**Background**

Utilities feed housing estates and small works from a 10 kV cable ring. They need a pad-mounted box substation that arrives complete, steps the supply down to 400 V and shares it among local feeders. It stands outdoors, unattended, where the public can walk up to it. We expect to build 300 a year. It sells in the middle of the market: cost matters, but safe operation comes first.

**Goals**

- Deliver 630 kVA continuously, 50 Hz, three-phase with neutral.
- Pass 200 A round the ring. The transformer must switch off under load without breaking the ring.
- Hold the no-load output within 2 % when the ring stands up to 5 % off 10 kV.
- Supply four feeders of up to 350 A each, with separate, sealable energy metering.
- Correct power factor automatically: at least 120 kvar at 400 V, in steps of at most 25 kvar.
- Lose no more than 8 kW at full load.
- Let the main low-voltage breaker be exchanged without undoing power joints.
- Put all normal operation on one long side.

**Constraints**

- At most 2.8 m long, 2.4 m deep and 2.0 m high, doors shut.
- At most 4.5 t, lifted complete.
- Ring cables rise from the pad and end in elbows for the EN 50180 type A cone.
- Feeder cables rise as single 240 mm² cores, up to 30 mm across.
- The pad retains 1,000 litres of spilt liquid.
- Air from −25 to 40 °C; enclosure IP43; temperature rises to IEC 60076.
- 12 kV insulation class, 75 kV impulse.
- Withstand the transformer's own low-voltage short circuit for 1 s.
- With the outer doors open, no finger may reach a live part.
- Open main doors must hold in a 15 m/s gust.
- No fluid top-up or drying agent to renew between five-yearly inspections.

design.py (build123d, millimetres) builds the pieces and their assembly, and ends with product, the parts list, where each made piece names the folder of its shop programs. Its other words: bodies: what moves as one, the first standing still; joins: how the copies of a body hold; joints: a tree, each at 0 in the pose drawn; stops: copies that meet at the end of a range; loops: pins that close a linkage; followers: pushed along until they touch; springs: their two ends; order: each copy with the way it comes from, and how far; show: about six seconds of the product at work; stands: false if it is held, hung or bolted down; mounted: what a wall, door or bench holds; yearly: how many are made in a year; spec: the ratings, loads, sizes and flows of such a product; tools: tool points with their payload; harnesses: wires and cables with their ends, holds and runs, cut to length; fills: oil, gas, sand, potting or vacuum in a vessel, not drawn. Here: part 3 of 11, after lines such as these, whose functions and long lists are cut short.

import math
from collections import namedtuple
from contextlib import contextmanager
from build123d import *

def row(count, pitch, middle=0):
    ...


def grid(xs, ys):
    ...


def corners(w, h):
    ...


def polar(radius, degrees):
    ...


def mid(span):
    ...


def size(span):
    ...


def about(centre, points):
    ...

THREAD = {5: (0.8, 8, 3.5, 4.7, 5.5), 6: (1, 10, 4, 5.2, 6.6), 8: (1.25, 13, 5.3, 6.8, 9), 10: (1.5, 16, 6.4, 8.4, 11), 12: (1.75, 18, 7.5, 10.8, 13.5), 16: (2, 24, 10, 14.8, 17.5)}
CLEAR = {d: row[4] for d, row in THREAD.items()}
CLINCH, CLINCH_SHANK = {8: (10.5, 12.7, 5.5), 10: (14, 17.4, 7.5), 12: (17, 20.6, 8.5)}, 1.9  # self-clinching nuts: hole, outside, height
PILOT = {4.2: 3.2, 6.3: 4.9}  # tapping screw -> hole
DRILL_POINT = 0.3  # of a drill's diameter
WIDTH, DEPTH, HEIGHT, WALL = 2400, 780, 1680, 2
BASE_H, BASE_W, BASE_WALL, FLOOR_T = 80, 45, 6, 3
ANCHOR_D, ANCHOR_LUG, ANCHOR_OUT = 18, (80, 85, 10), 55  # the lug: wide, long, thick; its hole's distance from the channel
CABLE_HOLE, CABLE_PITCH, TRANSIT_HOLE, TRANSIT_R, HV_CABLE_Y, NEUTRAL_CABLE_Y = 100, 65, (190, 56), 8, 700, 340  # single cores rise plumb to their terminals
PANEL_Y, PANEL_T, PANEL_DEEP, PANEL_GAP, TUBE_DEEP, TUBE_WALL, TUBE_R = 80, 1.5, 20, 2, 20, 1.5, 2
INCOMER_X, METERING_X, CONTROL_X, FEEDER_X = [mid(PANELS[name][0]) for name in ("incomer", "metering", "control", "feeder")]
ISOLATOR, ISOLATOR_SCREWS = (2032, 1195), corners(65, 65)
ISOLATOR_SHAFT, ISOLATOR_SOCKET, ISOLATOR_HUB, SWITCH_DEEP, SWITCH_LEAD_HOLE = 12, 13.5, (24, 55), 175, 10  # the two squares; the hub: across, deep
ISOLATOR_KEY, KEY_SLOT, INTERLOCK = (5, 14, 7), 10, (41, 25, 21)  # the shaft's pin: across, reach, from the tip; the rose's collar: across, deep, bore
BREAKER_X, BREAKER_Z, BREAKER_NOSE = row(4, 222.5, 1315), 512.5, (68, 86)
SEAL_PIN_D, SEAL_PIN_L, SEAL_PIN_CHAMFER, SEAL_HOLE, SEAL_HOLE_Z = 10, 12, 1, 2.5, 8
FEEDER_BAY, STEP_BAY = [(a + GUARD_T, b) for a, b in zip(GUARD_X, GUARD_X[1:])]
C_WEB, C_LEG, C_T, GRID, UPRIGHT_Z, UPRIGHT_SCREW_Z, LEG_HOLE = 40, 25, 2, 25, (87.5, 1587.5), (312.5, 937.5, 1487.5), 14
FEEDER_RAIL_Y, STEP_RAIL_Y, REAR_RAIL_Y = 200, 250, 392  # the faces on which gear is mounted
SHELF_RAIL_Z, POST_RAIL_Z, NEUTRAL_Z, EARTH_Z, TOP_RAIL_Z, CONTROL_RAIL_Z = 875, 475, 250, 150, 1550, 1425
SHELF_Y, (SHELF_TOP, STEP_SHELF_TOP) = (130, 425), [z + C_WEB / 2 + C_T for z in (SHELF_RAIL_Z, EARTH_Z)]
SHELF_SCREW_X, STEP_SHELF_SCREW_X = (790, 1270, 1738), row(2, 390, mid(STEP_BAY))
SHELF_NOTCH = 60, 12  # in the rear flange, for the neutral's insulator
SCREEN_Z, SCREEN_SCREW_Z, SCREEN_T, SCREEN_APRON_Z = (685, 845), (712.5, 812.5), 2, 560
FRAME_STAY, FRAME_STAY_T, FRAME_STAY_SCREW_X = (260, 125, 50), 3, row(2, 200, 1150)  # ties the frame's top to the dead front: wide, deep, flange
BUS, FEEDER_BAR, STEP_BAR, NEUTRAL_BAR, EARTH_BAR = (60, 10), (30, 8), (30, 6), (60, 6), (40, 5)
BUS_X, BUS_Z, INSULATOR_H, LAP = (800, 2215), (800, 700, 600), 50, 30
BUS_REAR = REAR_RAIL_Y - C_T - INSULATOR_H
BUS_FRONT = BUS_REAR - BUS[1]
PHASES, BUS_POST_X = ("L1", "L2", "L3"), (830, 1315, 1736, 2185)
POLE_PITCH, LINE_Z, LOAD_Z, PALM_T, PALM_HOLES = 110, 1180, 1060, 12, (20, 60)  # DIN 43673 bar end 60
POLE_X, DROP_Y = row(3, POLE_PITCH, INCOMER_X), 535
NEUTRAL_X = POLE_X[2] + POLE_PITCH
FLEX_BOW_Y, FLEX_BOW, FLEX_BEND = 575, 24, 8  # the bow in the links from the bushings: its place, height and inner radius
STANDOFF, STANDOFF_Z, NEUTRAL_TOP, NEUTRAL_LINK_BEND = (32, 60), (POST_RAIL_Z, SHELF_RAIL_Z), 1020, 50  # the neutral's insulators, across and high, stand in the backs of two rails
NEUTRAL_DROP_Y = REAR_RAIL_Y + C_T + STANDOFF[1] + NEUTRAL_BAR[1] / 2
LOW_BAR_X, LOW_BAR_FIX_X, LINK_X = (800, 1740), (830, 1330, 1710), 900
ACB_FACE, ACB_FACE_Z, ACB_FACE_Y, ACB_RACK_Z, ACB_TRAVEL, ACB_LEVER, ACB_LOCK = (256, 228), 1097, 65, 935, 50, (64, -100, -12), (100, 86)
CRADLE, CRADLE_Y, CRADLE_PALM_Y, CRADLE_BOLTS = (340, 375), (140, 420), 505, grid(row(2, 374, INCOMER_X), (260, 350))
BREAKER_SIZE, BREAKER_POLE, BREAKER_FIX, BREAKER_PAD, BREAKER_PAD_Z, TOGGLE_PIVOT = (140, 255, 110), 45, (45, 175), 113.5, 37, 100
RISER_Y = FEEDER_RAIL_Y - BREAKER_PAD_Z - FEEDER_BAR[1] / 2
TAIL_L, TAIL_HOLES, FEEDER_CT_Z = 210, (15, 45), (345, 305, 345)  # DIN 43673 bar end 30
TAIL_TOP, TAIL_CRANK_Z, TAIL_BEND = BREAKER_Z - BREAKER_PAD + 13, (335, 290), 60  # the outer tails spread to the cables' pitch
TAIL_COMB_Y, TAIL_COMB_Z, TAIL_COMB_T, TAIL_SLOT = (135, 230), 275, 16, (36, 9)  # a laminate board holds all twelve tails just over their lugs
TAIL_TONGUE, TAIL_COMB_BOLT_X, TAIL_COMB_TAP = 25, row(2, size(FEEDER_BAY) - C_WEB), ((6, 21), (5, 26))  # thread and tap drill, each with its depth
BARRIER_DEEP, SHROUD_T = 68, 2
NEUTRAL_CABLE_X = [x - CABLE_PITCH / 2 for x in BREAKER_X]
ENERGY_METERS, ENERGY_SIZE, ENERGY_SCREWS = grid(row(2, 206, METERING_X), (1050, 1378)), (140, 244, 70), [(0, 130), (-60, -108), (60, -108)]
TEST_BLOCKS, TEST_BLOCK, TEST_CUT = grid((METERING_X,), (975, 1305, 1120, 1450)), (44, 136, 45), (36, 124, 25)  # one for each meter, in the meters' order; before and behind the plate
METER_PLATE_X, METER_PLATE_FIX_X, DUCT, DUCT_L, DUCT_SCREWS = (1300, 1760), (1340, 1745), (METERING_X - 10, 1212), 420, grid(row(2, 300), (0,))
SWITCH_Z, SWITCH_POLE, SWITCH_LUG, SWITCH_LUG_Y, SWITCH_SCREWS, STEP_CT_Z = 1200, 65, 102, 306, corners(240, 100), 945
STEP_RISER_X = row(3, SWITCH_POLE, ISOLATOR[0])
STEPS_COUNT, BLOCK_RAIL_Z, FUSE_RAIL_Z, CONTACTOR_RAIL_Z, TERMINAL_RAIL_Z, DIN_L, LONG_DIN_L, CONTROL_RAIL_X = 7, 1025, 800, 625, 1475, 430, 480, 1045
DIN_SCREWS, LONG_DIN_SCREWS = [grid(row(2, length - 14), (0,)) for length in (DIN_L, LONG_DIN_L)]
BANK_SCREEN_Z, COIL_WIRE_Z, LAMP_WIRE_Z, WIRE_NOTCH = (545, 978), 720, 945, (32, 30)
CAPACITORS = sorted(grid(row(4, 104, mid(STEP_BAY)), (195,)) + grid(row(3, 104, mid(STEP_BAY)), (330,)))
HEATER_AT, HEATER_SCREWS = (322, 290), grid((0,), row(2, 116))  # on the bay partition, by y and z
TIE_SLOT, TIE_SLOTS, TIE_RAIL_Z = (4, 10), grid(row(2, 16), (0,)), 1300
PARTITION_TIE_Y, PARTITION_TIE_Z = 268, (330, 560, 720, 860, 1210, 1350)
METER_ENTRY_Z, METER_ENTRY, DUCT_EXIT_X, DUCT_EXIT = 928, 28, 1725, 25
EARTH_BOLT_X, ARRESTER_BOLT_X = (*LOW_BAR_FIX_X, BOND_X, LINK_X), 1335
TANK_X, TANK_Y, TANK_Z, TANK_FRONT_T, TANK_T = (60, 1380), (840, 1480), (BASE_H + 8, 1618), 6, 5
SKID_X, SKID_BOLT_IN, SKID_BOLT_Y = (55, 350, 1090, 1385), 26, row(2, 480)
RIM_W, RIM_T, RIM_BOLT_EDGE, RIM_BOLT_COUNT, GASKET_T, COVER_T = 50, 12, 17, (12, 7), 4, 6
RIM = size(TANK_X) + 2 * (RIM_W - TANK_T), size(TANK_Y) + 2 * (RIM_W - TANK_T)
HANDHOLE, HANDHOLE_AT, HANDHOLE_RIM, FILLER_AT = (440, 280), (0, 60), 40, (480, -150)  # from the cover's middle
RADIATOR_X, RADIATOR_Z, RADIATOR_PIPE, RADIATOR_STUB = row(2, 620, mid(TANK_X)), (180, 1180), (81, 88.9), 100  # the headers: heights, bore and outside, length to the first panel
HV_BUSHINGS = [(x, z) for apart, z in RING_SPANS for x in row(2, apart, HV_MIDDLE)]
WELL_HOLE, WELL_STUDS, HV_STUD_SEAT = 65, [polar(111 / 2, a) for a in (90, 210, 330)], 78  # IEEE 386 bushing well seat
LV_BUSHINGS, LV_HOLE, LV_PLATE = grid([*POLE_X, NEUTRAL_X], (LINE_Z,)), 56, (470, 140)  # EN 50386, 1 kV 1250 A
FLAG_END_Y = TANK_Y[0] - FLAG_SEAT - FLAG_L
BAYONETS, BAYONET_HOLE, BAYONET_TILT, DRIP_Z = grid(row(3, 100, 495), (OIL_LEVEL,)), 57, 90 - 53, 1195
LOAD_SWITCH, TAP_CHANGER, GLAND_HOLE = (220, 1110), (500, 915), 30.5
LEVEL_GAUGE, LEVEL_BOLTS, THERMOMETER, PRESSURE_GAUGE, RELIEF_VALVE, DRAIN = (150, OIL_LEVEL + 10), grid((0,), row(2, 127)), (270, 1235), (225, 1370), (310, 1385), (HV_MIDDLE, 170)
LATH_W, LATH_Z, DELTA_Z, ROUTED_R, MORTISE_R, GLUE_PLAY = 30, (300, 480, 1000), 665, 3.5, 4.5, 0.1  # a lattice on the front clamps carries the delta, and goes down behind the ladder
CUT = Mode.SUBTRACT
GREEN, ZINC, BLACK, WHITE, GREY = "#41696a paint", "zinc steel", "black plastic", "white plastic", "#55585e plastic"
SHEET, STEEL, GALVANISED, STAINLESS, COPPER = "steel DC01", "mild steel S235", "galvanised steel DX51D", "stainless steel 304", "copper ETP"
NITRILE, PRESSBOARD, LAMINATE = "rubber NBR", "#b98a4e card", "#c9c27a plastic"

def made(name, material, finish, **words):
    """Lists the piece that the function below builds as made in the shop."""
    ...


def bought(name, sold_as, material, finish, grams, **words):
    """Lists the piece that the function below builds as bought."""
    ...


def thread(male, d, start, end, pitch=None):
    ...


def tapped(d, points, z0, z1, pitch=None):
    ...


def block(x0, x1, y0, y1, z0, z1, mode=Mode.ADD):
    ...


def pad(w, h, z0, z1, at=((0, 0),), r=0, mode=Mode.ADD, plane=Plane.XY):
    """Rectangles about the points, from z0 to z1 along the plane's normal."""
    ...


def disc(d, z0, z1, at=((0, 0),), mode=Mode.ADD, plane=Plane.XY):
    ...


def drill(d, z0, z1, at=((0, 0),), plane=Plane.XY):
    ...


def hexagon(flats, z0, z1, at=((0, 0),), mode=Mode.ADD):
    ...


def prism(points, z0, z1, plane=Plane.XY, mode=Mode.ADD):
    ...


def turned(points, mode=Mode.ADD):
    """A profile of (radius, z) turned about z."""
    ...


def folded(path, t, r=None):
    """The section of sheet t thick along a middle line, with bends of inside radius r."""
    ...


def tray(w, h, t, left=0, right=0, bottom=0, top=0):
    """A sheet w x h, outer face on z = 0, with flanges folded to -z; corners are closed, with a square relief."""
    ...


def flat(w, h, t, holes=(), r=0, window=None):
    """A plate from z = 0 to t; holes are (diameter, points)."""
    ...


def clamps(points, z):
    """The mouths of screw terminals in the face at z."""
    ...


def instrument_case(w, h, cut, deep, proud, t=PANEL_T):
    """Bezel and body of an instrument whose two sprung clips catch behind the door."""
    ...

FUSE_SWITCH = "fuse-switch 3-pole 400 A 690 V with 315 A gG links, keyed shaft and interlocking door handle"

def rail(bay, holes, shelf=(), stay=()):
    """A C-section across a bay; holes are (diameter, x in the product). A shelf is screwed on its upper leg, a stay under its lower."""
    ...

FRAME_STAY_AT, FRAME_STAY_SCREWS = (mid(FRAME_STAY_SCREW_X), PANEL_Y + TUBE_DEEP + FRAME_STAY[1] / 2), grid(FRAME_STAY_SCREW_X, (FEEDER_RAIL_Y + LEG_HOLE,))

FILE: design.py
@made("Frame stay", STEEL, GREEN)
def make_frame_stay():
    with BuildPart() as stay:
        tray(*FRAME_STAY[:2], FRAME_STAY_T, bottom=FRAME_STAY[2])
        drill(8, -FRAME_STAY_T, 0, about([-v for v in FRAME_STAY_AT], FRAME_STAY_SCREWS))
    return stay.part


@made("Step rail", GALVANISED, ZINC)
def make_step_rail():
    return rail(STEP_BAY, [(PILOT[4.2], [mid(STEP_BAY) + x for x, _ in DIN_SCREWS])], STEP_SHELF_SCREW_X)


@made("Switch rail", GALVANISED, ZINC)
def make_switch_rail():
    return rail(STEP_BAY, [(PILOT[6.3], [*BUS_POST_X[3:], *[ISOLATOR[0] + x for x, _ in SWITCH_SCREWS[::2]]])])


def shelf(bay, holes, ties=(), notches=()):
    with BuildPart() as plate:
        tray(size(bay) - 2 * C_WEB - 4, size(SHELF_Y), C_T, top=20, bottom=20)
        for d, points in holes:
            drill(d, -C_T, 0, about((-mid(bay), -mid(SHELF_Y)), points))
        for x, y in ties:
            pad(*TIE_SLOT[::-1], -C_T, 0, [(x - mid(bay), y + v - mid(SHELF_Y)) for v, _ in TIE_SLOTS], mode=CUT)
        for x in notches:
            pad(*SHELF_NOTCH, -20, 0, [(x - mid(bay), size(SHELF_Y) / 2)], mode=CUT)
    return plate.part


SHELF_SCREWS = grid(SHELF_SCREW_X, (FEEDER_RAIL_Y + LEG_HOLE, REAR_RAIL_Y + LEG_HOLE))
STEP_SHELF_SCREWS = grid(STEP_SHELF_SCREW_X, (STEP_RAIL_Y + LEG_HOLE, REAR_RAIL_Y + LEG_HOLE))
METER_PLATE_FEET, METER_PLATE_Z = grid(METER_PLATE_FIX_X, (FEEDER_RAIL_Y - LEG_HOLE,)), (SHELF_TOP, TOP_RAIL_Z + C_WEB / 2)
METER_ENTRIES, SHELF_TIE_X = [(x, METER_ENTRY_Z) for x, _ in ENERGY_METERS[::2]], row(2, 116, METERING_X)


@made("Breaker shelf", GALVANISED, ZINC)
def make_breaker_shelf():
    return shelf(FEEDER_BAY, [(7, SHELF_SCREWS), (CLINCH[8][0], CRADLE_BOLTS), (PILOT[6.3], METER_PLATE_FEET)], grid(SHELF_TIE_X, (PARTITION_TIE_Y,)), [NEUTRAL_X])


@made("Capacitor shelf", GALVANISED, ZINC)
def make_capacitor_shelf():
    return shelf(STEP_BAY, [(7, STEP_SHELF_SCREWS), (CLINCH[12][0], CAPACITORS)])


@made("Meter plate", GALVANISED, ZINC)
def make_meter_plate():
    def own(points):
        return [(mid(METER_PLATE_X) - x, z - mid(METER_PLATE_Z)) for x, z in points]
    high = size(METER_PLATE_Z)
    with BuildPart() as plate:
        tray(size(METER_PLATE_X), high, C_T, right=70, bottom=C_LEG)
        drill(7, -C_T, 0, own(grid(METER_PLATE_FIX_X, (TOP_RAIL_Z,))))
        drill(7, high / 2 - C_T, high / 2, [(mid(METER_PLATE_X) - x, -LEG_HOLE) for x in METER_PLATE_FIX_X], Plane.XZ)
        drill(PILOT[4.2], -C_T, 0, own([p for meter in ENERGY_METERS for p in about(meter, ENERGY_SCREWS)] + about(DUCT, DUCT_SCREWS)))
        drill(METER_ENTRY, -C_T, 0, own([*METER_ENTRIES, (DUCT_EXIT_X, DUCT[1])]))
        pad(*TEST_CUT[:2], -C_T, 0, own(TEST_BLOCKS), mode=CUT)
    return plate.part


@made("Bus screen", "PC", "clear")
def make_bus_screen():
    """Its aprons hang down between the feeder breakers."""
    x0, z0, half = mid(FEEDER_BAY), mid(SCREEN_Z), BREAKER_SIZE[0] / 2 + 1
    with BuildPart() as screen:
        pad(size(FEEDER_BAY) - 2, size(SCREEN_Z), 0, SCREEN_T)
        for left, x in zip([FEEDER_BAY[0] + 1, *[x + half for x in BREAKER_X]], BREAKER_X):
            block(left - x0, x - half - x0, SCREEN_APRON_Z - z0, 0, 0, SCREEN_T)
        fillet(screen.edges().filter_by(Axis.Z), 4)
        drill(7, 0, SCREEN_T, grid(row(2, size(FEEDER_BAY) - C_WEB), [z - z0 for z in SCREEN_SCREW_Z]))
    return screen.part


# ---- Bars. A bent bar is given by its middle line in the product's y and z, and has its origin at the first point

def bent_bar(section, path, level=(), upright=()):
    """level: holes (diameter, x, y) through the first leg; upright: holes (diameter, x, y of the leg, z)."""
    (w, t), (y0, z0) = section, path[0]
    with BuildPart() as bar:
        prism(folded(about((-y0, -z0), path), t), -w / 2, w / 2, Plane.YZ)
        for d, x, y in level:
            drill(d, -t, t, [(x, y - y0)])
        for d, x, y, z in upright:
            drill(d, y0 - y - t, y0 - y + t, [(x, z - z0)], Plane.XZ)
    return bar.part


def straight_bar(section, span, points, clinched=()):
    return flat(size(span), *section, [(d, about((-mid(span), 0), at)) for d, at in ((CLEAR[10], points), (CLINCH[10][0], clinched)) if at])


def riser_x(phase):
    return [row(3, BREAKER_POLE, x)[phase] for x in BREAKER_X]


def dropper_x(phase):
    return row(2, LAP, POLE_X[phase])


RISER_OVER = BREAKER_Z + BREAKER_SIZE[1] / 2 + 14


def riser_lap(phase):
    """A feeder's riser covers the nearer half of its main bar: the bolt's height over that bar's middle."""
    return math.copysign(LAP / 2, RISER_OVER - BUS_Z[phase])


def main_bar_nuts(phase):
    """The board is serviced from the front alone, so the rearmost bar of each lap carries its nuts."""
    return [*[(x, riser_lap(phase)) for x in riser_x(phase) if x not in dropper_x(phase)], (STEP_RISER_X[phase], LAP / 2)]


def main_bar(phase):
    return straight_bar(BUS, BUS_X, grid(dropper_x(phase), row(2, LAP)) + grid(BUS_POST_X, (0,)), main_bar_nuts(phase))


def dropper_path(phase):
    z, lap, bus = LOAD_Z - (PALM_T + BUS[1]) / 2, BUS_REAR + BUS[1] / 2, BUS_Z[phase]
    return [(CRADLE_PALM_Y - sum(PALM_HOLES), z), (DROP_Y, z), (DROP_Y, bus - 47), (lap, bus - 47), (lap, bus + BUS[0] / 2)]


def dropper(phase):
    path = dropper_path(phase)
    return bent_bar(BUS, path, [(CLEAR[12], 0, y) for y in PALM_BOLT_Y], [(CLINCH[10][0], x, path[-1][0], BUS_Z[phase] + z) for x, z in corners(LAP, LAP)])


def riser_path(phase):
    over, lap, bus = RISER_OVER, BUS_FRONT - FEEDER_BAR[1] / 2, BUS_Z[phase]
    start = [(RISER_Y, BREAKER_Z + BREAKER_PAD - 13), (RISER_Y, over)]
    return start + ([(lap - 56, over), (lap - 56, bus - 46), (lap, bus - 46)] if phase == 0 else [(lap, over)]) + [(lap, bus)]


def riser(phase):
    path = riser_path(phase)
    return bent_bar(FEEDER_BAR, path, upright=[(CLEAR[10], 0, RISER_Y, BREAKER_Z + BREAKER_PAD), (CLEAR[10], 0, path[-1][0], BUS_Z[phase] + riser_lap(phase))])


def step_riser_path(phase):
    lap, lug, bus = BUS_FRONT - STEP_BAR[1] / 2, SWITCH_LUG_Y - STEP_BAR[1] / 2, BUS_Z[phase]
    return [(lap, bus), (lap, bus + 38), (lug, bus + 38 + lap - lug), (lug, SWITCH_Z - SWITCH_LUG + 15)]


def step_riser(phase):
    path = step_riser_path(phase)
    return bent_bar(STEP_BAR, path, upright=[(CLEAR[10], 0, path[-1][0], SWITCH_Z - SWITCH_LUG), (CLEAR[10], 0, path[0][0], BUS_Z[phase] + LAP / 2)])


@made("Main bar L1", COPPER, "copper")
def make_main_bar_l1():
    return main_bar(0)


@made("Main bar L2", COPPER, "copper")
def make_main_bar_l2():
    return main_bar(1)


@made("Main bar L3", COPPER, "copper")
def make_main_bar_l3():
    return main_bar(2)


@made("Dropper L1", COPPER, "copper")
def make_dropper_l1():
    return dropper(0)


@made("Dropper L2", COPPER, "copper")
def make_dropper_l2():
    return dropper(1)


@made("Dropper L3", COPPER, "copper")
def make_dropper_l3():
    return dropper(2)


@made("Feeder riser L1", COPPER, "copper")
def make_feeder_riser_l1():
    return riser(0)


@made("Feeder riser L2", COPPER, "copper")
def make_feeder_riser_l2():
    return riser(1)


@made("Feeder riser L3", COPPER, "copper")
def make_feeder_riser_l3():
    return riser(2)


@made("Capacitor riser L1", COPPER, "copper")
def make_capacitor_riser_l1():
    return step_riser(0)


@made("Capacitor riser L2", COPPER, "copper")
def make_capacitor_riser_l2():
    return step_riser(1)


@made("Capacitor riser L3", COPPER, "copper")
def make_capacitor_riser_l3():
    return step_riser(2)


FLEX_Z, PALM_BOLT_Y, FLAG_BOLT_Y = LINE_Z + (PALM_T + BUS[1]) / 2, [CRADLE_PALM_Y - v for v in PALM_HOLES], [FLAG_END_Y + v for v in PALM_HOLES]
FLEX_PATH = [(CRADLE_PALM_Y - sum(PALM_HOLES), FLEX_Z), (FLEX_BOW_Y - FLEX_BOW, FLEX_Z), (FLEX_BOW_Y, FLEX_Z + FLEX_BOW), (FLEX_BOW_Y + FLEX_BOW, FLEX_Z), (FLAG_END_Y + sum(PALM_HOLES), FLEX_Z)]


@bought("Incoming link", "laminated expansion connector 60 x 10, 0.2 copper foils with press-welded, tinned ends, 1000 A", COPPER, "copper", 1440)
def make_incoming_link():
    """Its loose foils take up the mismatch between tank and board, so that the porcelain bears none."""
    y0, z0 = FLEX_PATH[0]
    with BuildPart() as link:
        prism(folded(about((-y0, -z0), FLEX_PATH), BUS[1], FLEX_BEND), *row(2, BUS[0]), Plane.YZ)
        drill(CLEAR[12], *row(2, BUS[1]), [(0, y - y0) for y in PALM_BOLT_Y + FLAG_BOLT_Y])  # DIN 43673 bar end 60
    return link.part


def tail_holes(spread):
    return [(0, TAIL_L / 2 - 13), *[(spread, v - TAIL_L / 2) for v in TAIL_HOLES]]


@made("Feeder tail", COPPER, "copper")
def make_feeder_tail():
    return flat(FEEDER_BAR[0], TAIL_L, FEEDER_BAR[1], [(CLEAR[10], tail_holes(0))])


SPREAD = CABLE_PITCH - BREAKER_POLE
SPREADER_PATH = about((0, TAIL_L / 2), [(0, 0), (0, TAIL_CRANK_Z[0] - TAIL_TOP), (SPREAD, TAIL_CRANK_Z[1] - TAIL_TOP), (SPREAD, -TAIL_L)])


@made("Spreader tail", COPPER, "copper")
def make_spreader_tail():
    """Cranked on edge."""
    wide, t = FEEDER_BAR
    with BuildPart() as tail:
        prism(folded(SPREADER_PATH, wide, TAIL_BEND - wide / 2), *row(2, t))
        drill(CLEAR[10], *row(2, t), tail_holes(SPREAD))
    return tail.part


@made("Tail comb", "G10 laminate", LAMINATE)
def make_tail_comb():
    """Pushed up over the tails; its tongues run in the front uprights, and are screwed to their webs."""
    near, far = [y - FEEDER_RAIL_Y for y in TAIL_COMB_Y]
    (inner, outer), body, gullet = row(2, TAIL_TONGUE, TAIL_COMB_BOLT_X[1]), size(FEEDER_BAY) / 2 - C_WEB - 5, -C_LEG - 4
    end = [(outer, near, 6), (outer, -C_T), (inner, -C_T), (inner, gullet, MORTISE_R), (body, gullet, MORTISE_R), (body, far, 6)]
    tails = [u - mid(FEEDER_BAY) for middle in BREAKER_X for u in row(3, CABLE_PITCH, middle)]
    (d, threaded), (pilot, deep), holes = *TAIL_COMB_TAP, grid(TAIL_COMB_BOLT_X, (TAIL_COMB_T / 2,))
    with BuildPart() as comb:
        prism([*end, *[(-x, *rest) for x, *rest in end[::-1]]], 0, TAIL_COMB_T)
        pad(*TAIL_SLOT, 0, TAIL_COMB_T, grid(tails, (RISER_Y - FEEDER_RAIL_Y,)), 4.2, CUT)
        drill(pilot, C_T, C_T + deep, holes, Plane.XZ)
        with Locations(*on(Plane.XZ.location, holes, C_T + deep + DRILL_POINT * pilot / 2)):
            Cone(pilot / 2, 0, DRILL_POINT * pilot, mode=CUT)
        drill(d, C_T, C_T + threaded, holes, Plane.XZ)
    return comb.part


NEUTRAL_REAR = REAR_RAIL_Y - INSULATOR_H
NEUTRAL_PATH = [(NEUTRAL_DROP_Y, NEUTRAL_TOP), (NEUTRAL_DROP_Y, NEUTRAL_Z + 50), (NEUTRAL_REAR + NEUTRAL_BAR[1] / 2, NEUTRAL_Z + 50), (NEUTRAL_REAR + NEUTRAL_BAR[1] / 2, NEUTRAL_Z - NEUTRAL_BAR[0] / 2)]
NEUTRAL_LINK_Y, NEUTRAL_LINK_Z, NEUTRAL_BOLT_Z = NEUTRAL_DROP_Y + NEUTRAL_BAR[1], LINE_Z + (PALM_T + NEUTRAL_BAR[1]) / 2, [NEUTRAL_TOP - v for v in PALM_HOLES]
NEUTRAL_LINK_PATH = [(FLAG_END_Y + sum(PALM_HOLES), NEUTRAL_LINK_Z), (NEUTRAL_LINK_Y, NEUTRAL_LINK_Z), (NEUTRAL_LINK_Y, NEUTRAL_TOP - sum(PALM_HOLES))]
LINK_PATH = [(NEUTRAL_REAR + EARTH_BAR[1] / 2, NEUTRAL_Z + 20), (NEUTRAL_REAR + EARTH_BAR[1] / 2, NEUTRAL_Z - 50), (REAR_RAIL_Y - 1.5 * EARTH_BAR[1], NEUTRAL_Z - 50), (REAR_RAIL_Y - 1.5 * EARTH_BAR[1], EARTH_Z - 20)]


@made("Neutral dropper", COPPER, "copper")
def make_neutral_dropper():
    holes = ((CLEAR[12], NEUTRAL_DROP_Y, NEUTRAL_BOLT_Z), (CLEAR[10], NEUTRAL_DROP_Y, STANDOFF_Z), (CLINCH[10][0], NEUTRAL_PATH[-1][0], row(2, LAP, NEUTRAL_Z)))
    return bent_bar(NEUTRAL_BAR, NEUTRAL_PATH, upright=[(d, 0, y, z) for d, y, heights in holes for z in heights])


@bought("Neutral link", "laminated expansion connector 60 x 6, 0.2 copper foils with press-welded, tinned ends, 700 A", COPPER, "copper", 1410)
def make_neutral_link():
    (wide, t), (y0, z0) = NEUTRAL_BAR, NEUTRAL_LINK_PATH[0]
    with BuildPart() as link:
        prism(folded(about((-y0, -z0), NEUTRAL_LINK_PATH), t, NEUTRAL_LINK_BEND), *row(2, wide), Plane.YZ)
        drill(CLEAR[12], *row(2, t), [(0, y - y0) for y in FLAG_BOLT_Y])  # DIN 43673 bar end 60, at both ends
        drill(CLEAR[12], *row(2, t, y0 - NEUTRAL_LINK_Y), [(0, z - z0) for z in NEUTRAL_BOLT_Z], Plane.XZ)
    return link.part


@made("Neutral bar", COPPER, "copper")
def make_neutral_bar():
    return straight_bar(NEUTRAL_BAR, LOW_BAR_X, grid([*LOW_BAR_FIX_X, LINK_X, *NEUTRAL_CABLE_X], (0,)) + grid((NEUTRAL_X,), row(2, LAP)))


@made("Earth bar", COPPER, "copper")
def make_earth_bar():
    return straight_bar(EARTH_BAR, LOW_BAR_X, grid([*EARTH_BOLT_X, *BREAKER_X], (0,)))


@made("Neutral earth link", COPPER, "copper")
def make_neutral_earth_link():
    return bent_bar(EARTH_BAR, LINK_PATH, upright=[(CLINCH[10][0], 0, LINK_PATH[0][0], NEUTRAL_Z), (CLEAR[10], 0, LINK_PATH[-1][0], EARTH_Z)])


@bought("Bus insulator", "busbar insulator 50 high M10", "BMC with brass inserts", "red plastic", 154.7, threads=tapped(10, [(0, 0)], 50, 32.5) + tapped(10, [(0, 0)], 0, 17.5))
def make_bus_insulator():
    with BuildPart() as post:
        disc(40, 0, INSULATOR_H)
        prism([polar(25, 45 * k) for k in range(8)], 15, 35)
        drill(10, 0, 17.5)
        drill(10, 32.5, INSULATOR_H)
    return post.part


@bought("Neutral insulator", "busbar insulator 60 high M10, 32 across", "BMC with brass inserts", "red plastic", 125, threads=tapped(10, [(0, 0)], STANDOFF[1], STANDOFF[1] - 17.5) + tapped(10, [(0, 0)], 0, 17.5))
def make_neutral_insulator():
    across, high = STANDOFF
    with BuildPart() as post:
        disc(across, 0, high)
        hexagon(across + 4, C_LEG, high - 15)
        drill(10, 0, 17.5)
        drill(10, high - 17.5, high)
    return post.part


BUS_SUPPORT_Z = POST_RAIL_Z, SHELF_RAIL_Z
BUS_SEATS, BUS_SEAT_H, BUS_FOOT_T = [(0, z - mid(BUS_SUPPORT_Z)) for z in BUS_Z], REAR_RAIL_Y - BUS_REAR, 12


@bought("Bus support", "busbar support insulator, 3 seats M10 at 100, 52 high, fixed at 400", "BMC with brass inserts", "red plastic", 1050, threads=tapped(10, BUS_SEATS, BUS_SEAT_H, BUS_SEAT_H - 17.5))
def make_bus_support():
    span = size(BUS_SUPPORT_Z)
    with BuildPart() as support:
        pad(44, span + C_WEB, 0, BUS_FOOT_T, r=6)
        pad(30, span - C_WEB, BUS_FOOT_T, 32, r=6)
        pad(40, 50, BUS_FOOT_T, BUS_SEAT_H, BUS_SEATS, 6)
        drill(10, BUS_SEAT_H - 17.5, BUS_SEAT_H, BUS_SEATS)
        drill(7, 0, BUS_FOOT_T, grid((0,), row(2, span)))
    return support.part


INCOMER_CT, SMALL_CT, CT_TERMINALS = (95, 109), (58, 79), grid(row(2, 24), (15,))


def current_transformer(w, h, bar):
    """Its two screws press on the bar in its window."""
    with BuildPart() as case:
        pad(w, h, 0, 30, [(0, 8)], 4)
        pad(bar[0] + 1, 11, 0, 30, [(0, (11 - bar[1]) / 2)], mode=CUT)
        disc(5, -8, -bar[1] / 2, [(0, 5), (0, 25)], plane=Plane.XZ)
        disc(8, -h / 2 - 11, -h / 2 - 8, CT_TERMINALS, plane=Plane.XZ)  # secondary terminals
    return case.part


@bought("Incomer CT", "current transformer 1000/5, window 61 x 11, with bar clamp", "PC V0 with iron and copper", "light grey plastic", 553)
def make_incomer_ct():
    return current_transformer(*INCOMER_CT, BUS)


@bought("Feeder CT", "current transformer 400/5, window 31 x 11, with bar clamp", "PC V0 with iron and copper", "light grey plastic", 277)
def make_feeder_ct():
    return current_transformer(*SMALL_CT, FEEDER_BAR)


@bought("Capacitor CT", "current transformer 300/5, window 31 x 11, with bar clamp", "PC V0 with iron and copper", "light grey plastic", 277)
def make_capacitor_ct():
    return current_transformer(*SMALL_CT, STEP_BAR)


# ---- Breakers and meters. The air breaker's pieces have their origin in the middle of its face

ACB = "draw-out air circuit breaker 3-pole 1250 A 400 V 50 kA"
CRADLE_FLOOR, CRADLE_BACK = SHELF_TOP - ACB_FACE_Z, ACB_FACE_Y - CRADLE_Y[1]
ACB_BUTTONS, ACB_STRIP_TOP, ACB_CLAMPS = grid((-18, 30), (39,)), CRADLE_FLOOR + CRADLE[1] + 20, grid(row(6, 8, -100), (ACB_FACE_Y - CRADLE_Y[0] - 60,))

@bought("Breaker cradle", ACB, "steel and BMC", "#2c2c30 paint", 17000)
def make_breaker_cradle():
    (w, h), mouth, rack = CRADLE, ACB_FACE_Y - CRADLE_Y[0], ACB_RACK_Z - ACB_FACE_Z
    with BuildPart() as cradle:
        block(-w / 2, w / 2, CRADLE_FLOOR, CRADLE_FLOOR + h, CRADLE_BACK, mouth)
        block(-150.2, 150.2, -127, 163.2, CRADLE_BACK + 30, mouth, CUT)
        block(-w / 2 - 32, w / 2 + 32, CRADLE_FLOOR, CRADLE_FLOOR + 4, CRADLE_BACK + 40, mouth - 90)
        drill(CLEAR[8], -CRADLE_FLOOR - 4, -CRADLE_FLOOR, [(x - INCOMER_X, ACB_FACE_Y - y) for x, y in CRADLE_BOLTS], Plane.XZ)
        pad(ACB_FACE[0] - 8, 38, mouth, -12, [(0, rack)])
        drill(22, -50, -12, grid((-52, 100), (rack,)))  # racking socket and crank stowage
        pad(36, 18, -15, -12, [(0, rack)], mode=CUT)  # position flag
        disc(14, -12, -7, [(-95, rack)])
        block(-140, 140, CRADLE_FLOOR + h, ACB_STRIP_TOP, mouth - 75, mouth - 20)  # terminals of motor, coils and auxiliary contacts
        pad(4, 4, -ACB_STRIP_TOP, 6 - ACB_STRIP_TOP, ACB_CLAMPS, mode=CUT, plane=Plane.XZ)
    return cradle.part


PALM_BOLTS = grid(row(3, POLE_PITCH), [ACB_FACE_Y - CRADLE_PALM_Y + v for v in PALM_HOLES])
PALM_NUTS = [[z - ACB_FACE_Z + way * (PALM_T / 2 + v) for v in (0, THREAD[12][3])] for z, way in ((LINE_Z, -1), (LOAD_Z, 1))]


@bought("Cradle palms", ACB, "silver-plated copper", "silver", 3180, threads=[thread(False, 12, (x, a, z), (x, b, z)) for x, z in PALM_BOLTS for a, b in PALM_NUTS])
def make_cradle_palms():
    """Each has two captive nuts, so that its lap is bolted from one side."""
    with BuildPart() as palms:
        pad(BUS[0], PALM_T, ACB_FACE_Y - CRADLE_PALM_Y, CRADLE_BACK, grid(row(3, POLE_PITCH), (LINE_Z - ACB_FACE_Z, LOAD_Z - ACB_FACE_Z)))
        drill(CLEAR[12], -150, 150, PALM_BOLTS, Plane.XZ)
        for a, b in PALM_NUTS:
            pad(THREAD[12][1], THREAD[12][1], -a, -b, PALM_BOLTS, plane=Plane.XZ)
            drill(12, -a, -b, PALM_BOLTS, Plane.XZ)
    return palms.part


@bought("Air breaker", ACB, "BMC, copper and steel", GREY, 22000)
def make_air_breaker():
    with BuildPart() as breaker:
        block(-150, 150, -127, 163, CRADLE_BACK + 30, -88)
        pad(*ACB_FACE, -88, 0, r=4)
        pad(72, 206, -30, 0, [(-82, -4)], mode=CUT)
        pad(21, 222, -26, 0, [(ACB_LEVER[0], 0)], mode=CUT)
        drill(26, -8, 0, ACB_BUTTONS)
        pad(26, 14, -3, 0, [(-18, 1), (30, 1), (30, 88)], 2, CUT)  # flags: contacts, spring, tripped
        pad(72, 70, -0.6, 0, [(6, -62)], mode=CUT)
        disc(24, 0, 3, [ACB_LOCK])  # key lock
        pad(2, 10, -3, 3, [ACB_LOCK], mode=CUT)
    return breaker.part


@bought("Trip unit", ACB, "PC V0 with boards", "#2438b4 plastic", 600)
def make_trip_unit():
    with BuildPart() as unit:
        pad(72, 206, -30, -1, [(-82, -4)])
        pad(46, 20, -2, -1, [(-82, 72), (-82, 14)], mode=CUT)
        disc(9, -1, 0, grid(row(3, 20, -82), (-26, -48, -90)))
    return unit.part


@bought("Breaker off button", ACB, "PC", "#d8343c plastic", 5)
@bought("Breaker on button", ACB, "PC", BLACK, 5)
def make_breaker_button():
    with BuildPart() as button:
        turned([(0, -8), (13, -8), (13, 1, 1), (0, 1)])
    return button.part


@bought("Charging lever", ACB, "PA6-GF30", BLACK, 150)
def make_charging_lever():
    with BuildPart() as lever:
        prism([(-9, -9, 6), (196, -2), (208, -12), (208, 12, 4), (-9, 12, 8)], -10.4, 10.4, Plane.YZ)
    return lever.part


MCCB = "moulded-case breaker 3-pole 400 A 400 V 50 kA"
BREAKER_PADS, SHROUD_CATCH = grid(row(3, BREAKER_POLE), row(2, 2 * BREAKER_PAD)), (110, 45)  # notches in the case's sides: height, and depth of their catching edge


def notches(w, y, z):
    """In both sides of a case w wide, for the barbs of a cover that comes on from +z."""
    pad(2, 20.4, z - 5, z, grid(row(2, w), (y,)), mode=CUT)


def barbs(w, y, z):
    for way in (-1, 1):
        prism([(way * w / 2, z - 3), (way * w / 2, z), (way * (w / 2 - 0.6), z)][::way], -y - 10, 10 - y, Plane.XZ)


@bought("Feeder breaker", MCCB, "BMC, copper and steel", WHITE, 5120, threads=tapped(10, BREAKER_PADS, BREAKER_PAD_Z, BREAKER_PAD_Z - 8))
def make_feeder_breaker():
    w, h, deep = BREAKER_SIZE
    with BuildPart() as case:
        pad(w, h, 0, deep)
        pad(*BREAKER_NOSE, deep, deep + 12, r=2)
        pad(30, 46, TOGGLE_PIVOT - 10, deep + 12, mode=CUT)
        pad(32, 28, BREAKER_PAD_Z - 8, deep, BREAKER_PADS, mode=CUT)
        drill(11, 18, BREAKER_PAD_Z, BREAKER_PADS)
        pad(30, 28, BREAKER_PAD_Z - 8, BREAKER_PAD_Z, BREAKER_PADS)  # silver-plated terminals
        drill(10, BREAKER_PAD_Z - 8, BREAKER_PAD_Z, BREAKER_PADS)
        notches(w, *SHROUD_CATCH)
        drill(5.5, 0, deep, corners(*BREAKER_FIX))
        drill(10, 30, deep, corners(*BREAKER_FIX))
        pad(2, 42, 10, BARRIER_DEEP, grid(row(2, BREAKER_POLE), (h / 2 + 21,)))  # phase barriers over the arc vents
    return case.part


@bought("Terminal shroud", "long snap-on terminal cover for a 3-pole 400 A frame", "PC V0", "light grey plastic", 85)
def make_terminal_shroud():
    """Covers the line terminals and their risers back to the bus screen."""
    (w, h, deep), t = BREAKER_SIZE, SHROUD_T
    low, top, back = BREAKER_PAD - 19, SCREEN_Z[0] - BREAKER_Z, C_LEG + SCREEN_T
    with BuildPart() as shroud:
        for wall, mode in ((t, Mode.ADD), (0, CUT)):
            for high, out in ((h / 2, deep), (top, BARRIER_DEEP)):
                block(-w / 2 - wall, w / 2 + wall, low, high + wall, back, out + wall, mode)
        barbs(w, *SHROUD_CATCH)
    return shroud.part


@bought("Feeder toggle", MCCB, "PA6-GF30 V0", BLACK, 30)
def make_feeder_toggle():
    with BuildPart() as toggle:
        prism([(-8, -6), (8, -6), (15, 15), (6, 20), (5, 44, 2), (-5, 44, 2), (-6, 20), (-15, 15)], -14.9, 14.9, Plane.YZ)
    return toggle.part


ENERGY_METER, ENERGY_DIAL = "three-phase energy meter 3 x 230/400 V, 5 A, wall type", ((88, 96), (0, 56))
ENERGY_BLOCK_Y, ENERGY_CLAMPS = -88, grid(row(10, 8.5), (26,))


@bought("Energy meter", ENERGY_METER, "PC V0 with boards", "#36373c plastic", 1300)
def make_energy_meter():
    w, h, deep = ENERGY_SIZE
    with BuildPart() as meter:
        pad(w, h, 0, 4, r=6)
        pad(20, 24, 0, 4, [(0, h / 2 + 4)], 5)
        pad(w, h - 44, 4, deep, [(0, 22)], 6)
        pad(w - 36, 44, 4, deep - 22, [(0, 22 - h / 2)])  # terminal cover
        block(-48, 48, -h / 2, ENERGY_BLOCK_Y, 0, deep - 24, CUT)
        drill(5, -ENERGY_BLOCK_Y - 8, -ENERGY_BLOCK_Y, ENERGY_CLAMPS, Plane.XZ)
        pad(*ENERGY_DIAL[0], deep - 3, deep, ENERGY_DIAL[1:], mode=CUT)
        pad(46, 22, deep - 2, deep, [(0, -28)], mode=CUT)
        pad(60, 20, deep - 22.6, deep - 22, [(0, 26 - h / 2)], mode=CUT)  # seat of the cover's label
        drill(5, 0, 4, ENERGY_SCREWS)
    return meter.part


@bought("Energy meter face", ENERGY_METER, "PC", WHITE, 20)
def make_energy_meter_face():
    deep = ENERGY_SIZE[2]
    with BuildPart() as face:
        pad(*ENERGY_DIAL[0], deep - 3, deep - 0.5, ENERGY_DIAL[1:])
        pad(52, 14, deep - 2, deep, [(0, 68)], mode=CUT)
    return face.part


FIELD_CLAMPS, TAIL_CLAMPS = grid((11,), row(11, 8)), grid((-11,), row(10, 8))


@bought("Test block", "meter test terminal block 3-phase 4-wire 500 V 10 A, back-connected, with CT shorting links, voltage links and sealable lid", "PC V0 with brass", BLACK, 330)
def make_test_block():
    (w, h, proud), (*cut, deep) = TEST_BLOCK, TEST_CUT
    with BuildPart() as case:
        instrument_case(w, h, cut, deep, proud, C_T)
        clamps(FIELD_CLAMPS + TAIL_CLAMPS, -deep)
        disc(8, proud, proud + 6, grid((0,), row(2, h - 20)))  # the lid's sealing screws
        drill(2, -4, 4, grid(row(2, h - 20), (proud + 3,)), Plane.YZ)
    return case.part


@bought("Wire duct", "slotted wiring duct 30 x 30", "PVC", WHITE, 95)
def make_wire_duct():
    with BuildPart() as duct:
        pad(DUCT_L, 30, 0, 30)
        pad(DUCT_L, 27, 1.5, 30, mode=CUT)
        pad(8, 30, 8, 30, grid(row(20, 20), (0,)), mode=CUT)
        pad(50, 4, 1.5, 30, [(x - DUCT[0], 15) for x, _ in METER_ENTRIES], mode=CUT)  # fingers broken out under the meters
        drill(DUCT_EXIT, 0, 2, [(DUCT_EXIT_X - DUCT[0], 0)])
        drill(5, 0, 2, DUCT_SCREWS)
    return duct.part


@bought("Wire duct lid", "slotted wiring duct 30 x 30", "PVC", WHITE, 35)
def make_wire_duct_lid():
    with BuildPart() as lid:
        pad(DUCT_L, 32, 26, 31.5)
        pad(DUCT_L, 30, 26, 30, mode=CUT)
    return lid.part


METER_LAMP_L = size(METER_PLATE_FIX_X)


@bought("Meter lamp", "LED cabinet light 230 V 5 W, class II, with push-in terminals", "PC", WHITE, 140)
def make_meter_lamp():
    with BuildPart() as lamp:
        pad(METER_LAMP_L + 20, 24, 0, 2, r=4)
        prism([(-12, 0), (12, 0), (12, 24, 8), (-12, 24, 8)], 15 - METER_LAMP_L / 2, METER_LAMP_L / 2 - 15, Plane.YZ)
        drill(7, 0, 2, grid(row(2, METER_LAMP_L), (0,)))
    return lamp.part


# ---- Capacitor bank and rail devices

SWITCH_BODY, SWITCH_FACE, SWITCH_LUG_T, SWITCH_NUT = (215, 160), REAR_RAIL_Y - SWITCH_LUG_Y, 5, 8
SWITCH_BODY_DEEP, LUG_CATCH = 120, (-62, 60)
SWITCH_LUGS, SWITCH_TAPS = grid(row(3, SWITCH_POLE), row(2, 2 * SWITCH_LUG)), grid(row(3, SWITCH_POLE), (55,))


@bought("Fuse switch", FUSE_SWITCH, "BMC, copper and steel", GREY, 6500, threads=tapped(10, SWITCH_LUGS, SWITCH_FACE, SWITCH_FACE - SWITCH_LUG_T - SWITCH_NUT))
def make_fuse_switch():
    back = SWITCH_FACE - SWITCH_LUG_T
    with BuildPart() as switch:
        pad(262, 130, 0, 3)
        drill(7, 0, 3, SWITCH_SCREWS)
        pad(*SWITCH_BODY, 3, SWITCH_BODY_DEEP, r=4)
        notches(SWITCH_BODY[0], *LUG_CATCH)
        pad(6, 6, -SWITCH_BODY[1] / 2, 10 - SWITCH_BODY[1] / 2, SWITCH_TAPS, mode=CUT, plane=Plane.XZ)  # clamps that tap the fused side
        pad(52, 150, SWITCH_BODY_DEEP, SWITCH_DEEP, grid(row(3, SWITCH_POLE), (0,)), 4)
        pad(30, 2 * SWITCH_LUG + 32, back, SWITCH_FACE, grid(row(3, SWITCH_POLE), (0,)))
        hexagon(THREAD[10][1], back - SWITCH_NUT, back, SWITCH_LUGS)  # captive nuts
        drill(10, back - SWITCH_NUT, SWITCH_FACE, SWITCH_LUGS)
        drill(ISOLATOR_HUB[0] + 0.2, SWITCH_DEEP - ISOLATOR_HUB[1], SWITCH_DEEP, [(0, ISOLATOR[1] - SWITCH_Z)])
    return switch.part


@bought("Isolator shaft", FUSE_SWITCH, "steel", ZINC, 330)
def make_isolator_shaft():
    tip, (across, reach, back) = REAR_RAIL_Y - SWITCH_DEEP - PANEL_Y - 8, ISOLATOR_KEY
    with BuildPart() as spindle:
        disc(ISOLATOR_HUB[0], -ISOLATOR_HUB[1], 0)
        pad(ISOLATOR_SHAFT, ISOLATOR_SHAFT, 0, tip)
        chamfer(spindle.edges().group_by(Axis.Z)[-1], 3)
        disc(across, -reach, 0, [(0, tip - back)], plane=Plane.XZ)
    return spindle.part


@bought("Lug shroud", "snap-on terminal cover for the line lugs of a 3-pole 400 A frame, 215 wide", "PC V0", "light grey plastic", 70)
def make_lug_shroud():
    (w, h), face, t = SWITCH_BODY, SWITCH_BODY_DEEP, SHROUD_T
    with BuildPart() as shroud:
        block(-w / 2 - t, w / 2 + t, -SWITCH_LUG - 27, LUG_CATCH[0] + 12, 10, face)
        block(-w / 2, w / 2, -h, 0, 0, face, CUT)
        block(-w / 2 - t, w / 2 + t, -SWITCH_LUG - 27, 4 - h / 2, face, face + t)
        barbs(w, *LUG_CATCH)
    return shroud.part


CAPACITOR_TOP, CAPACITOR_CLAMPS = 262, grid(row(3, 16), (0,))


@bought("Capacitor", "three-phase film capacitor 25 kvar 450 V with discharge resistors", "aluminium and film", "aluminium", 1900, threads=[thread(True, 12, (0, 0, 0), (0, 0, -16))])
def make_capacitor():
    with BuildPart() as can:
        turned([(0, -16), (6, -16), (6, 0), (48, 0, 4), (48, 230, 2), (0, 230)])
        pad(54, 36, 230, CAPACITOR_TOP, r=3)
        pad(8, 8, CAPACITOR_TOP - 10, CAPACITOR_TOP, CAPACITOR_CLAMPS, mode=CUT)
    return can.part


def din_rail(length, holes):
    with BuildPart() as hat:
        pad(length, 27, 0, 7.5)
        pad(length, 35, 6.5, 7.5)
        pad(length, 25, 1, 7.5, mode=CUT)
        drill(5.3, 0, 1, holes)
    return hat.part


@bought("DIN rail", "DIN rail 35 x 7.5, EN 60715", GALVANISED, ZINC, 145)
def make_din_rail():
    return din_rail(DIN_L, DIN_SCREWS)


@bought("Long DIN rail", f"DIN rail 35 x 7.5, EN 60715, {LONG_DIN_L} long", GALVANISED, ZINC, 162)
def make_long_din_rail():
    return din_rail(LONG_DIN_L, LONG_DIN_SCREWS)


RAIL_DEVICES = {  # wide, high, deep to the shoulder, the nose's height, deep to the nose, poles
    "End stop": (8, 46, 20, 30, 30, 0), "Step breaker": (54, 85, 44, 45, 68, 3), "Control fuses": (54, 85, 44, 45, 62, 3), "Incomer fuses": (72, 85, 44, 45, 62, 4), "Metering fuses": (54, 85, 44, 45, 62, 3),
    "Arrester fuses": (107, 126, 44, 45, 70, 3), "Step contactor": (55, 114, 91, 68, 120, 3), "Surge arrester": (72, 90, 44, 45, 66, 4), "Terminal row": (124, 48, 31.5, 33, 42, 20)}
COIL_CLAMPS = grid(row(2, 16), (14,))


def rail_device(name):
    """z = 0 is the face that its rail is screwed to."""
    w, high, shoulder, nose, deep, poles = RAIL_DEVICES[name]
    with BuildPart() as device:
        pad(w, high, 2, 7.5 + shoulder)
        pad(w, nose, 2, 7.5 + deep)
        pad(w, 32, 2, 7.5, mode=CUT)
        pad(w, 35.2, 6.3, 7.5, mode=CUT)
        if poles:
            pad(min(9, w / poles - 2), 16, 0.55 * shoulder + 3.5, 0.55 * shoulder + 11.5, grid(row(poles, w / poles), row(2, high)), mode=CUT)
            drill(min(7, w / poles - 2), shoulder + 3.5, shoulder + 7.5, grid(row(poles, w / poles), row(2, (high + nose) / 2)))
        if name == "Step contactor":
            pad(4, 4, -high / 2, 6 - high / 2, COIL_CLAMPS, mode=CUT, plane=Plane.XZ)
        if name == "Metering fuses":
            pad(w, high, shoulder + 7.5, shoulder + 9.5)  # the sealed cap covers carriers and clamp screws
            pad(3, 8, deep + 7.5, deep + 15.5)
            drill(SEAL_HOLE, -2, 2, [(0, deep + 11.5)], Plane.YZ)
    return device.part


@bought("End stop", "screw clamp end stop for a 35 mm rail", "PA6", "light grey plastic", 10)
def make_end_stop():
    return rail_device("End stop")


@bought("Step breaker", "circuit breaker 3-pole C63 400 V, breaking 25 kA to IEC 60947-2", "PA6-GF30 V0", "light grey plastic", 480)
def make_step_breaker():
    """Butted in a row at 50 C it carries 45 A, over 1.5 times a step's current."""
    return rail_device("Step breaker")


@bought("Incomer fuses", "modular fuse holder 4-pole with 10 x 38 links, 6 A gG 500 V 120 kA", "PA6-GF30 V0", "light grey plastic", 265)
def make_incomer_fuses():
    return rail_device("Incomer fuses")


@bought("Metering fuses", "modular fuse holder 3-pole with sealing cap and 10 x 38 links, 2 A gG 500 V 120 kA", "PA6-GF30 V0", "light grey plastic", 210)
def make_metering_fuses():
    return rail_device("Metering fuses")


@bought("Control fuses", "modular fuse holder 3-pole with 10 x 38 links, 6 A gG 500 V 120 kA", "PA6-GF30 V0", "light grey plastic", 200)
def make_control_fuses():
    return rail_device("Control fuses")


@bought("Step contactor", "capacitor contactor 3-pole 65 A, coil 230 V", "PA6-GF30 V0", "light grey plastic", 900)
def make_step_contactor():
    return rail_device("Step contactor")


@bought("Arrester fuses", "modular fuse holder 3-pole with 22 x 58 links, 125 A gG 400 V 120 kA", "PA6-GF30 V0", "light grey plastic", 780)
def make_arrester_fuses():
    return rail_device("Arrester fuses")


BAR_BLOCK = "stepped distribution block 3-pole 400 A, 7 outlets M6 a pole, with its screws"
BLOCK_BARS, BLOCK_BAR, BLOCK_PALM_Y = ((30, 45, -180), (0, 30, 117), (-30, 15, 180)), (400, 24, 5), 65  # each bar: height, face, x of its palm
BLOCK_POST, BLOCK_CATCH, BLOCK_COVER_OUT = 7, (0, 38), 76
BLOCK_W = BLOCK_BAR[0] - 1 + BLOCK_POST
BLOCK_OUTLETS = [[(x + pole, y, z) for pole, (y, z, _) in zip(row(3, 18), BLOCK_BARS)] for x in row(STEPS_COUNT, RAIL_DEVICES["Step breaker"][0])]


@bought("Distribution block", BAR_BLOCK, "PA6-GF30 V0", "light grey plastic", 260)
def make_distribution_block():
    with BuildPart() as carrier:
        pad(DIN_L, 90, 0, 3, r=4)
        pad(BLOCK_POST, 90, 3, 50, grid(row(2, BLOCK_W - BLOCK_POST), (0,)))
        notches(BLOCK_W, *BLOCK_CATCH)
        for y, z, _ in BLOCK_BARS:
            pad(*BLOCK_BAR[:2], z - BLOCK_BAR[2], z, [(0, y)], mode=CUT)
            pad(8, BLOCK_BAR[1], 3, z - BLOCK_BAR[2], grid((-149, -27, 81, 149), (y,)))
        drill(5, 0, 3, DIN_SCREWS)
    return carrier.part


@bought("Distribution bars", BAR_BLOCK, "copper", "copper", 1600)
def make_distribution_bars():
    with BuildPart() as bars:
        for k, (y, z, palm) in enumerate(BLOCK_BARS):
            pad(*BLOCK_BAR[:2], z - BLOCK_BAR[2], z, [(0, y)])
            block(palm - 15, palm + 15, y, BLOCK_PALM_Y + 15, z - BLOCK_BAR[2], z)
            hexagon(THREAD[10][1], z, z + THREAD[10][2], [(palm, BLOCK_PALM_Y)])
            hexagon(THREAD[6][1], z, z + THREAD[6][2], [outlet[k][:2] for outlet in BLOCK_OUTLETS])
    return bars.part


@bought("Block cover", "clear snap-on cover for a stepped 400 A block, 410 wide", "PC V0", "clear", 175)
def make_block_cover():
    """It stands on the block's end posts; the steps' wires leave behind its skirt."""
    x, t, top = BLOCK_W / 2, SHROUD_T, BLOCK_PALM_Y + 30
    with BuildPart() as cover:
        block(-x - t, x + t, -65, top, 50, BLOCK_COVER_OUT + t)
        block(t - x, x - t, t - 65, top, 50, BLOCK_COVER_OUT, CUT)
        block(t - x, x - t, -65, 0, 50, 60, CUT)
        pad(t, 30, BLOCK_CATCH[1] - 6, 50, grid(row(2, BLOCK_W + t), BLOCK_CATCH[:1]))
        barbs(BLOCK_W, *BLOCK_CATCH)
    return cover.part


@made("Bank screen", "PC", "clear")
def make_bank_screen():
    """Lies under the two device rails, before the main bars and the risers."""
    wide, z0 = size(STEP_BAY) - 2 * C_WEB - 2, mid(BANK_SCREEN_Z)
    with BuildPart() as screen:
        pad(wide, size(BANK_SCREEN_Z), 0, SCREEN_T, r=4)
        pad(2 * WIRE_NOTCH[0], WIRE_NOTCH[1], 0, SCREEN_T, [(wide / 2, z - z0) for z in (COIL_WIRE_Z, LAMP_WIRE_Z)], 4, CUT)
        drill(5, 0, SCREEN_T, [p for z in (CONTACTOR_RAIL_Z, FUSE_RAIL_Z) for p in about((0, z - z0), DIN_SCREWS)])
    return screen.part


HEATER_SIZE = 70, 100, 30


@bought("Heater", "PTC cabinet heater 230 V 50 W, self-limiting, with thermal fuse and leads", "aluminium", "aluminium", 260)
def make_heater():
    w, h, deep = HEATER_SIZE
    with BuildPart() as heater:
        pad(w, h + 32, 0, 2, r=4)
        pad(22, h, 2, deep)
        pad(2, h, 2, deep, grid(row(9, (w - 2) / 8), (0,)))
        drill(5, 0, 2, HEATER_SCREWS)
    return heater.part


@bought("Surge arrester", "surge protector type 2 4-pole 40 kA, two earth clamps", "PA6-GF30 V0", "light grey plastic", 283.5)
def make_surge_arrester():
    return rail_device("Surge arrester")


@bought("Terminal row", "row of 20 rail terminals 4 mm2 32 A, with bridges", "PA6-GF30 V0", "light grey plastic", 174)
def make_terminal_row():
    return rail_device("Terminal row")


# ---- Tank

TANK_MIDDLE = mid(TANK_X), mid(TANK_Y)
TANK_BOLTS = grid((SKID_X[0] - SKID_BOLT_IN, SKID_X[-1] + SKID_BOLT_IN), [mid((DEPTH, TANK_Y[1])) + y for y in SKID_BOLT_Y])
RIM_X, RIM_Y = [row(count, (side - 2 * RIM_BOLT_EDGE) / (count - 1)) for count, side in zip(RIM_BOLT_COUNT, RIM)]
RIM_BOLTS = grid(RIM_X, (RIM_Y[0], RIM_Y[-1])) + grid((RIM_X[0], RIM_X[-1]), RIM_Y[1:-1])
LID = [side + 2 * HANDHOLE_RIM for side in HANDHOLE]
LID_SPAN = [side - 2 * RIM_BOLT_EDGE for side in LID]
LID_BOLTS = grid(row(5, LID_SPAN[0] / 4), row(2, LID_SPAN[1])) + corners(LID_SPAN[0], LID_SPAN[1] / 3)
LV_PLATE_AT = mid((POLE_X[0], NEUTRAL_X)), LINE_Z


@made("Tank floor", STEEL, GREEN)
def make_tank_floor():
    return flat(size(TANK_X) + 110, size(TANK_Y) + 20, TANK_Z[0] - BASE_H, [(ANCHOR_D, about([-v for v in TANK_MIDDLE], TANK_BOLTS))], 8)


@made("Tank front", STEEL, GREEN)
def make_tank_front():
    origin = -mid(TANK_X), -mid(TANK_Z)
    with BuildPart() as wall:
        pad(size(TANK_X), size(TANK_Z), -TANK_FRONT_T, 0)
        pad(*LV_PLATE, -TANK_FRONT_T, 0, about(origin, [LV_PLATE_AT]), 10, CUT)
        for d, points in ((WELL_HOLE, HV_BUSHINGS), (BAYONET_HOLE, BAYONETS), (12.5, about(LEVEL_GAUGE, LEVEL_BOLTS)), (22, [THERMOMETER, PRESSURE_GAUGE, RELIEF_VALVE]), (25, [DRAIN])):
            drill(d, -TANK_FRONT_T, 0, about(origin, points))
        gland_holes(-TANK_FRONT_T, 0, about(origin, [LOAD_SWITCH, TAP_CHANGER]))
    return wall.part


@made("LV bushing plate", STAINLESS, GREEN)
def make_lv_bushing_plate():
    """Non-magnetic, so that no steel closes round a single phase."""
    return flat(*LV_PLATE, TANK_FRONT_T, [(LV_HOLE, grid(row(4, POLE_PITCH), (0,)))], 10)


@made("Tank shell", STEEL, GREEN)
def make_tank_shell():
    x, deep = (size(TANK_X) - TANK_T) / 2, size(TANK_Y) - TANK_FRONT_T
    with BuildPart() as shell:
        prism(folded([(-x, -deep), (-x, -TANK_T / 2), (x, -TANK_T / 2), (x, -deep)], TANK_T, 6), -size(TANK_Z) / 2, size(TANK_Z) / 2, Plane.XZ)
        drill(RADIATOR_PIPE[0], -TANK_T, 0, about((-mid(TANK_X), -mid(TANK_Z)), grid(RADIATOR_X, RADIATOR_Z)))  # hot oil enters the radiators above and returns below
    return shell.part
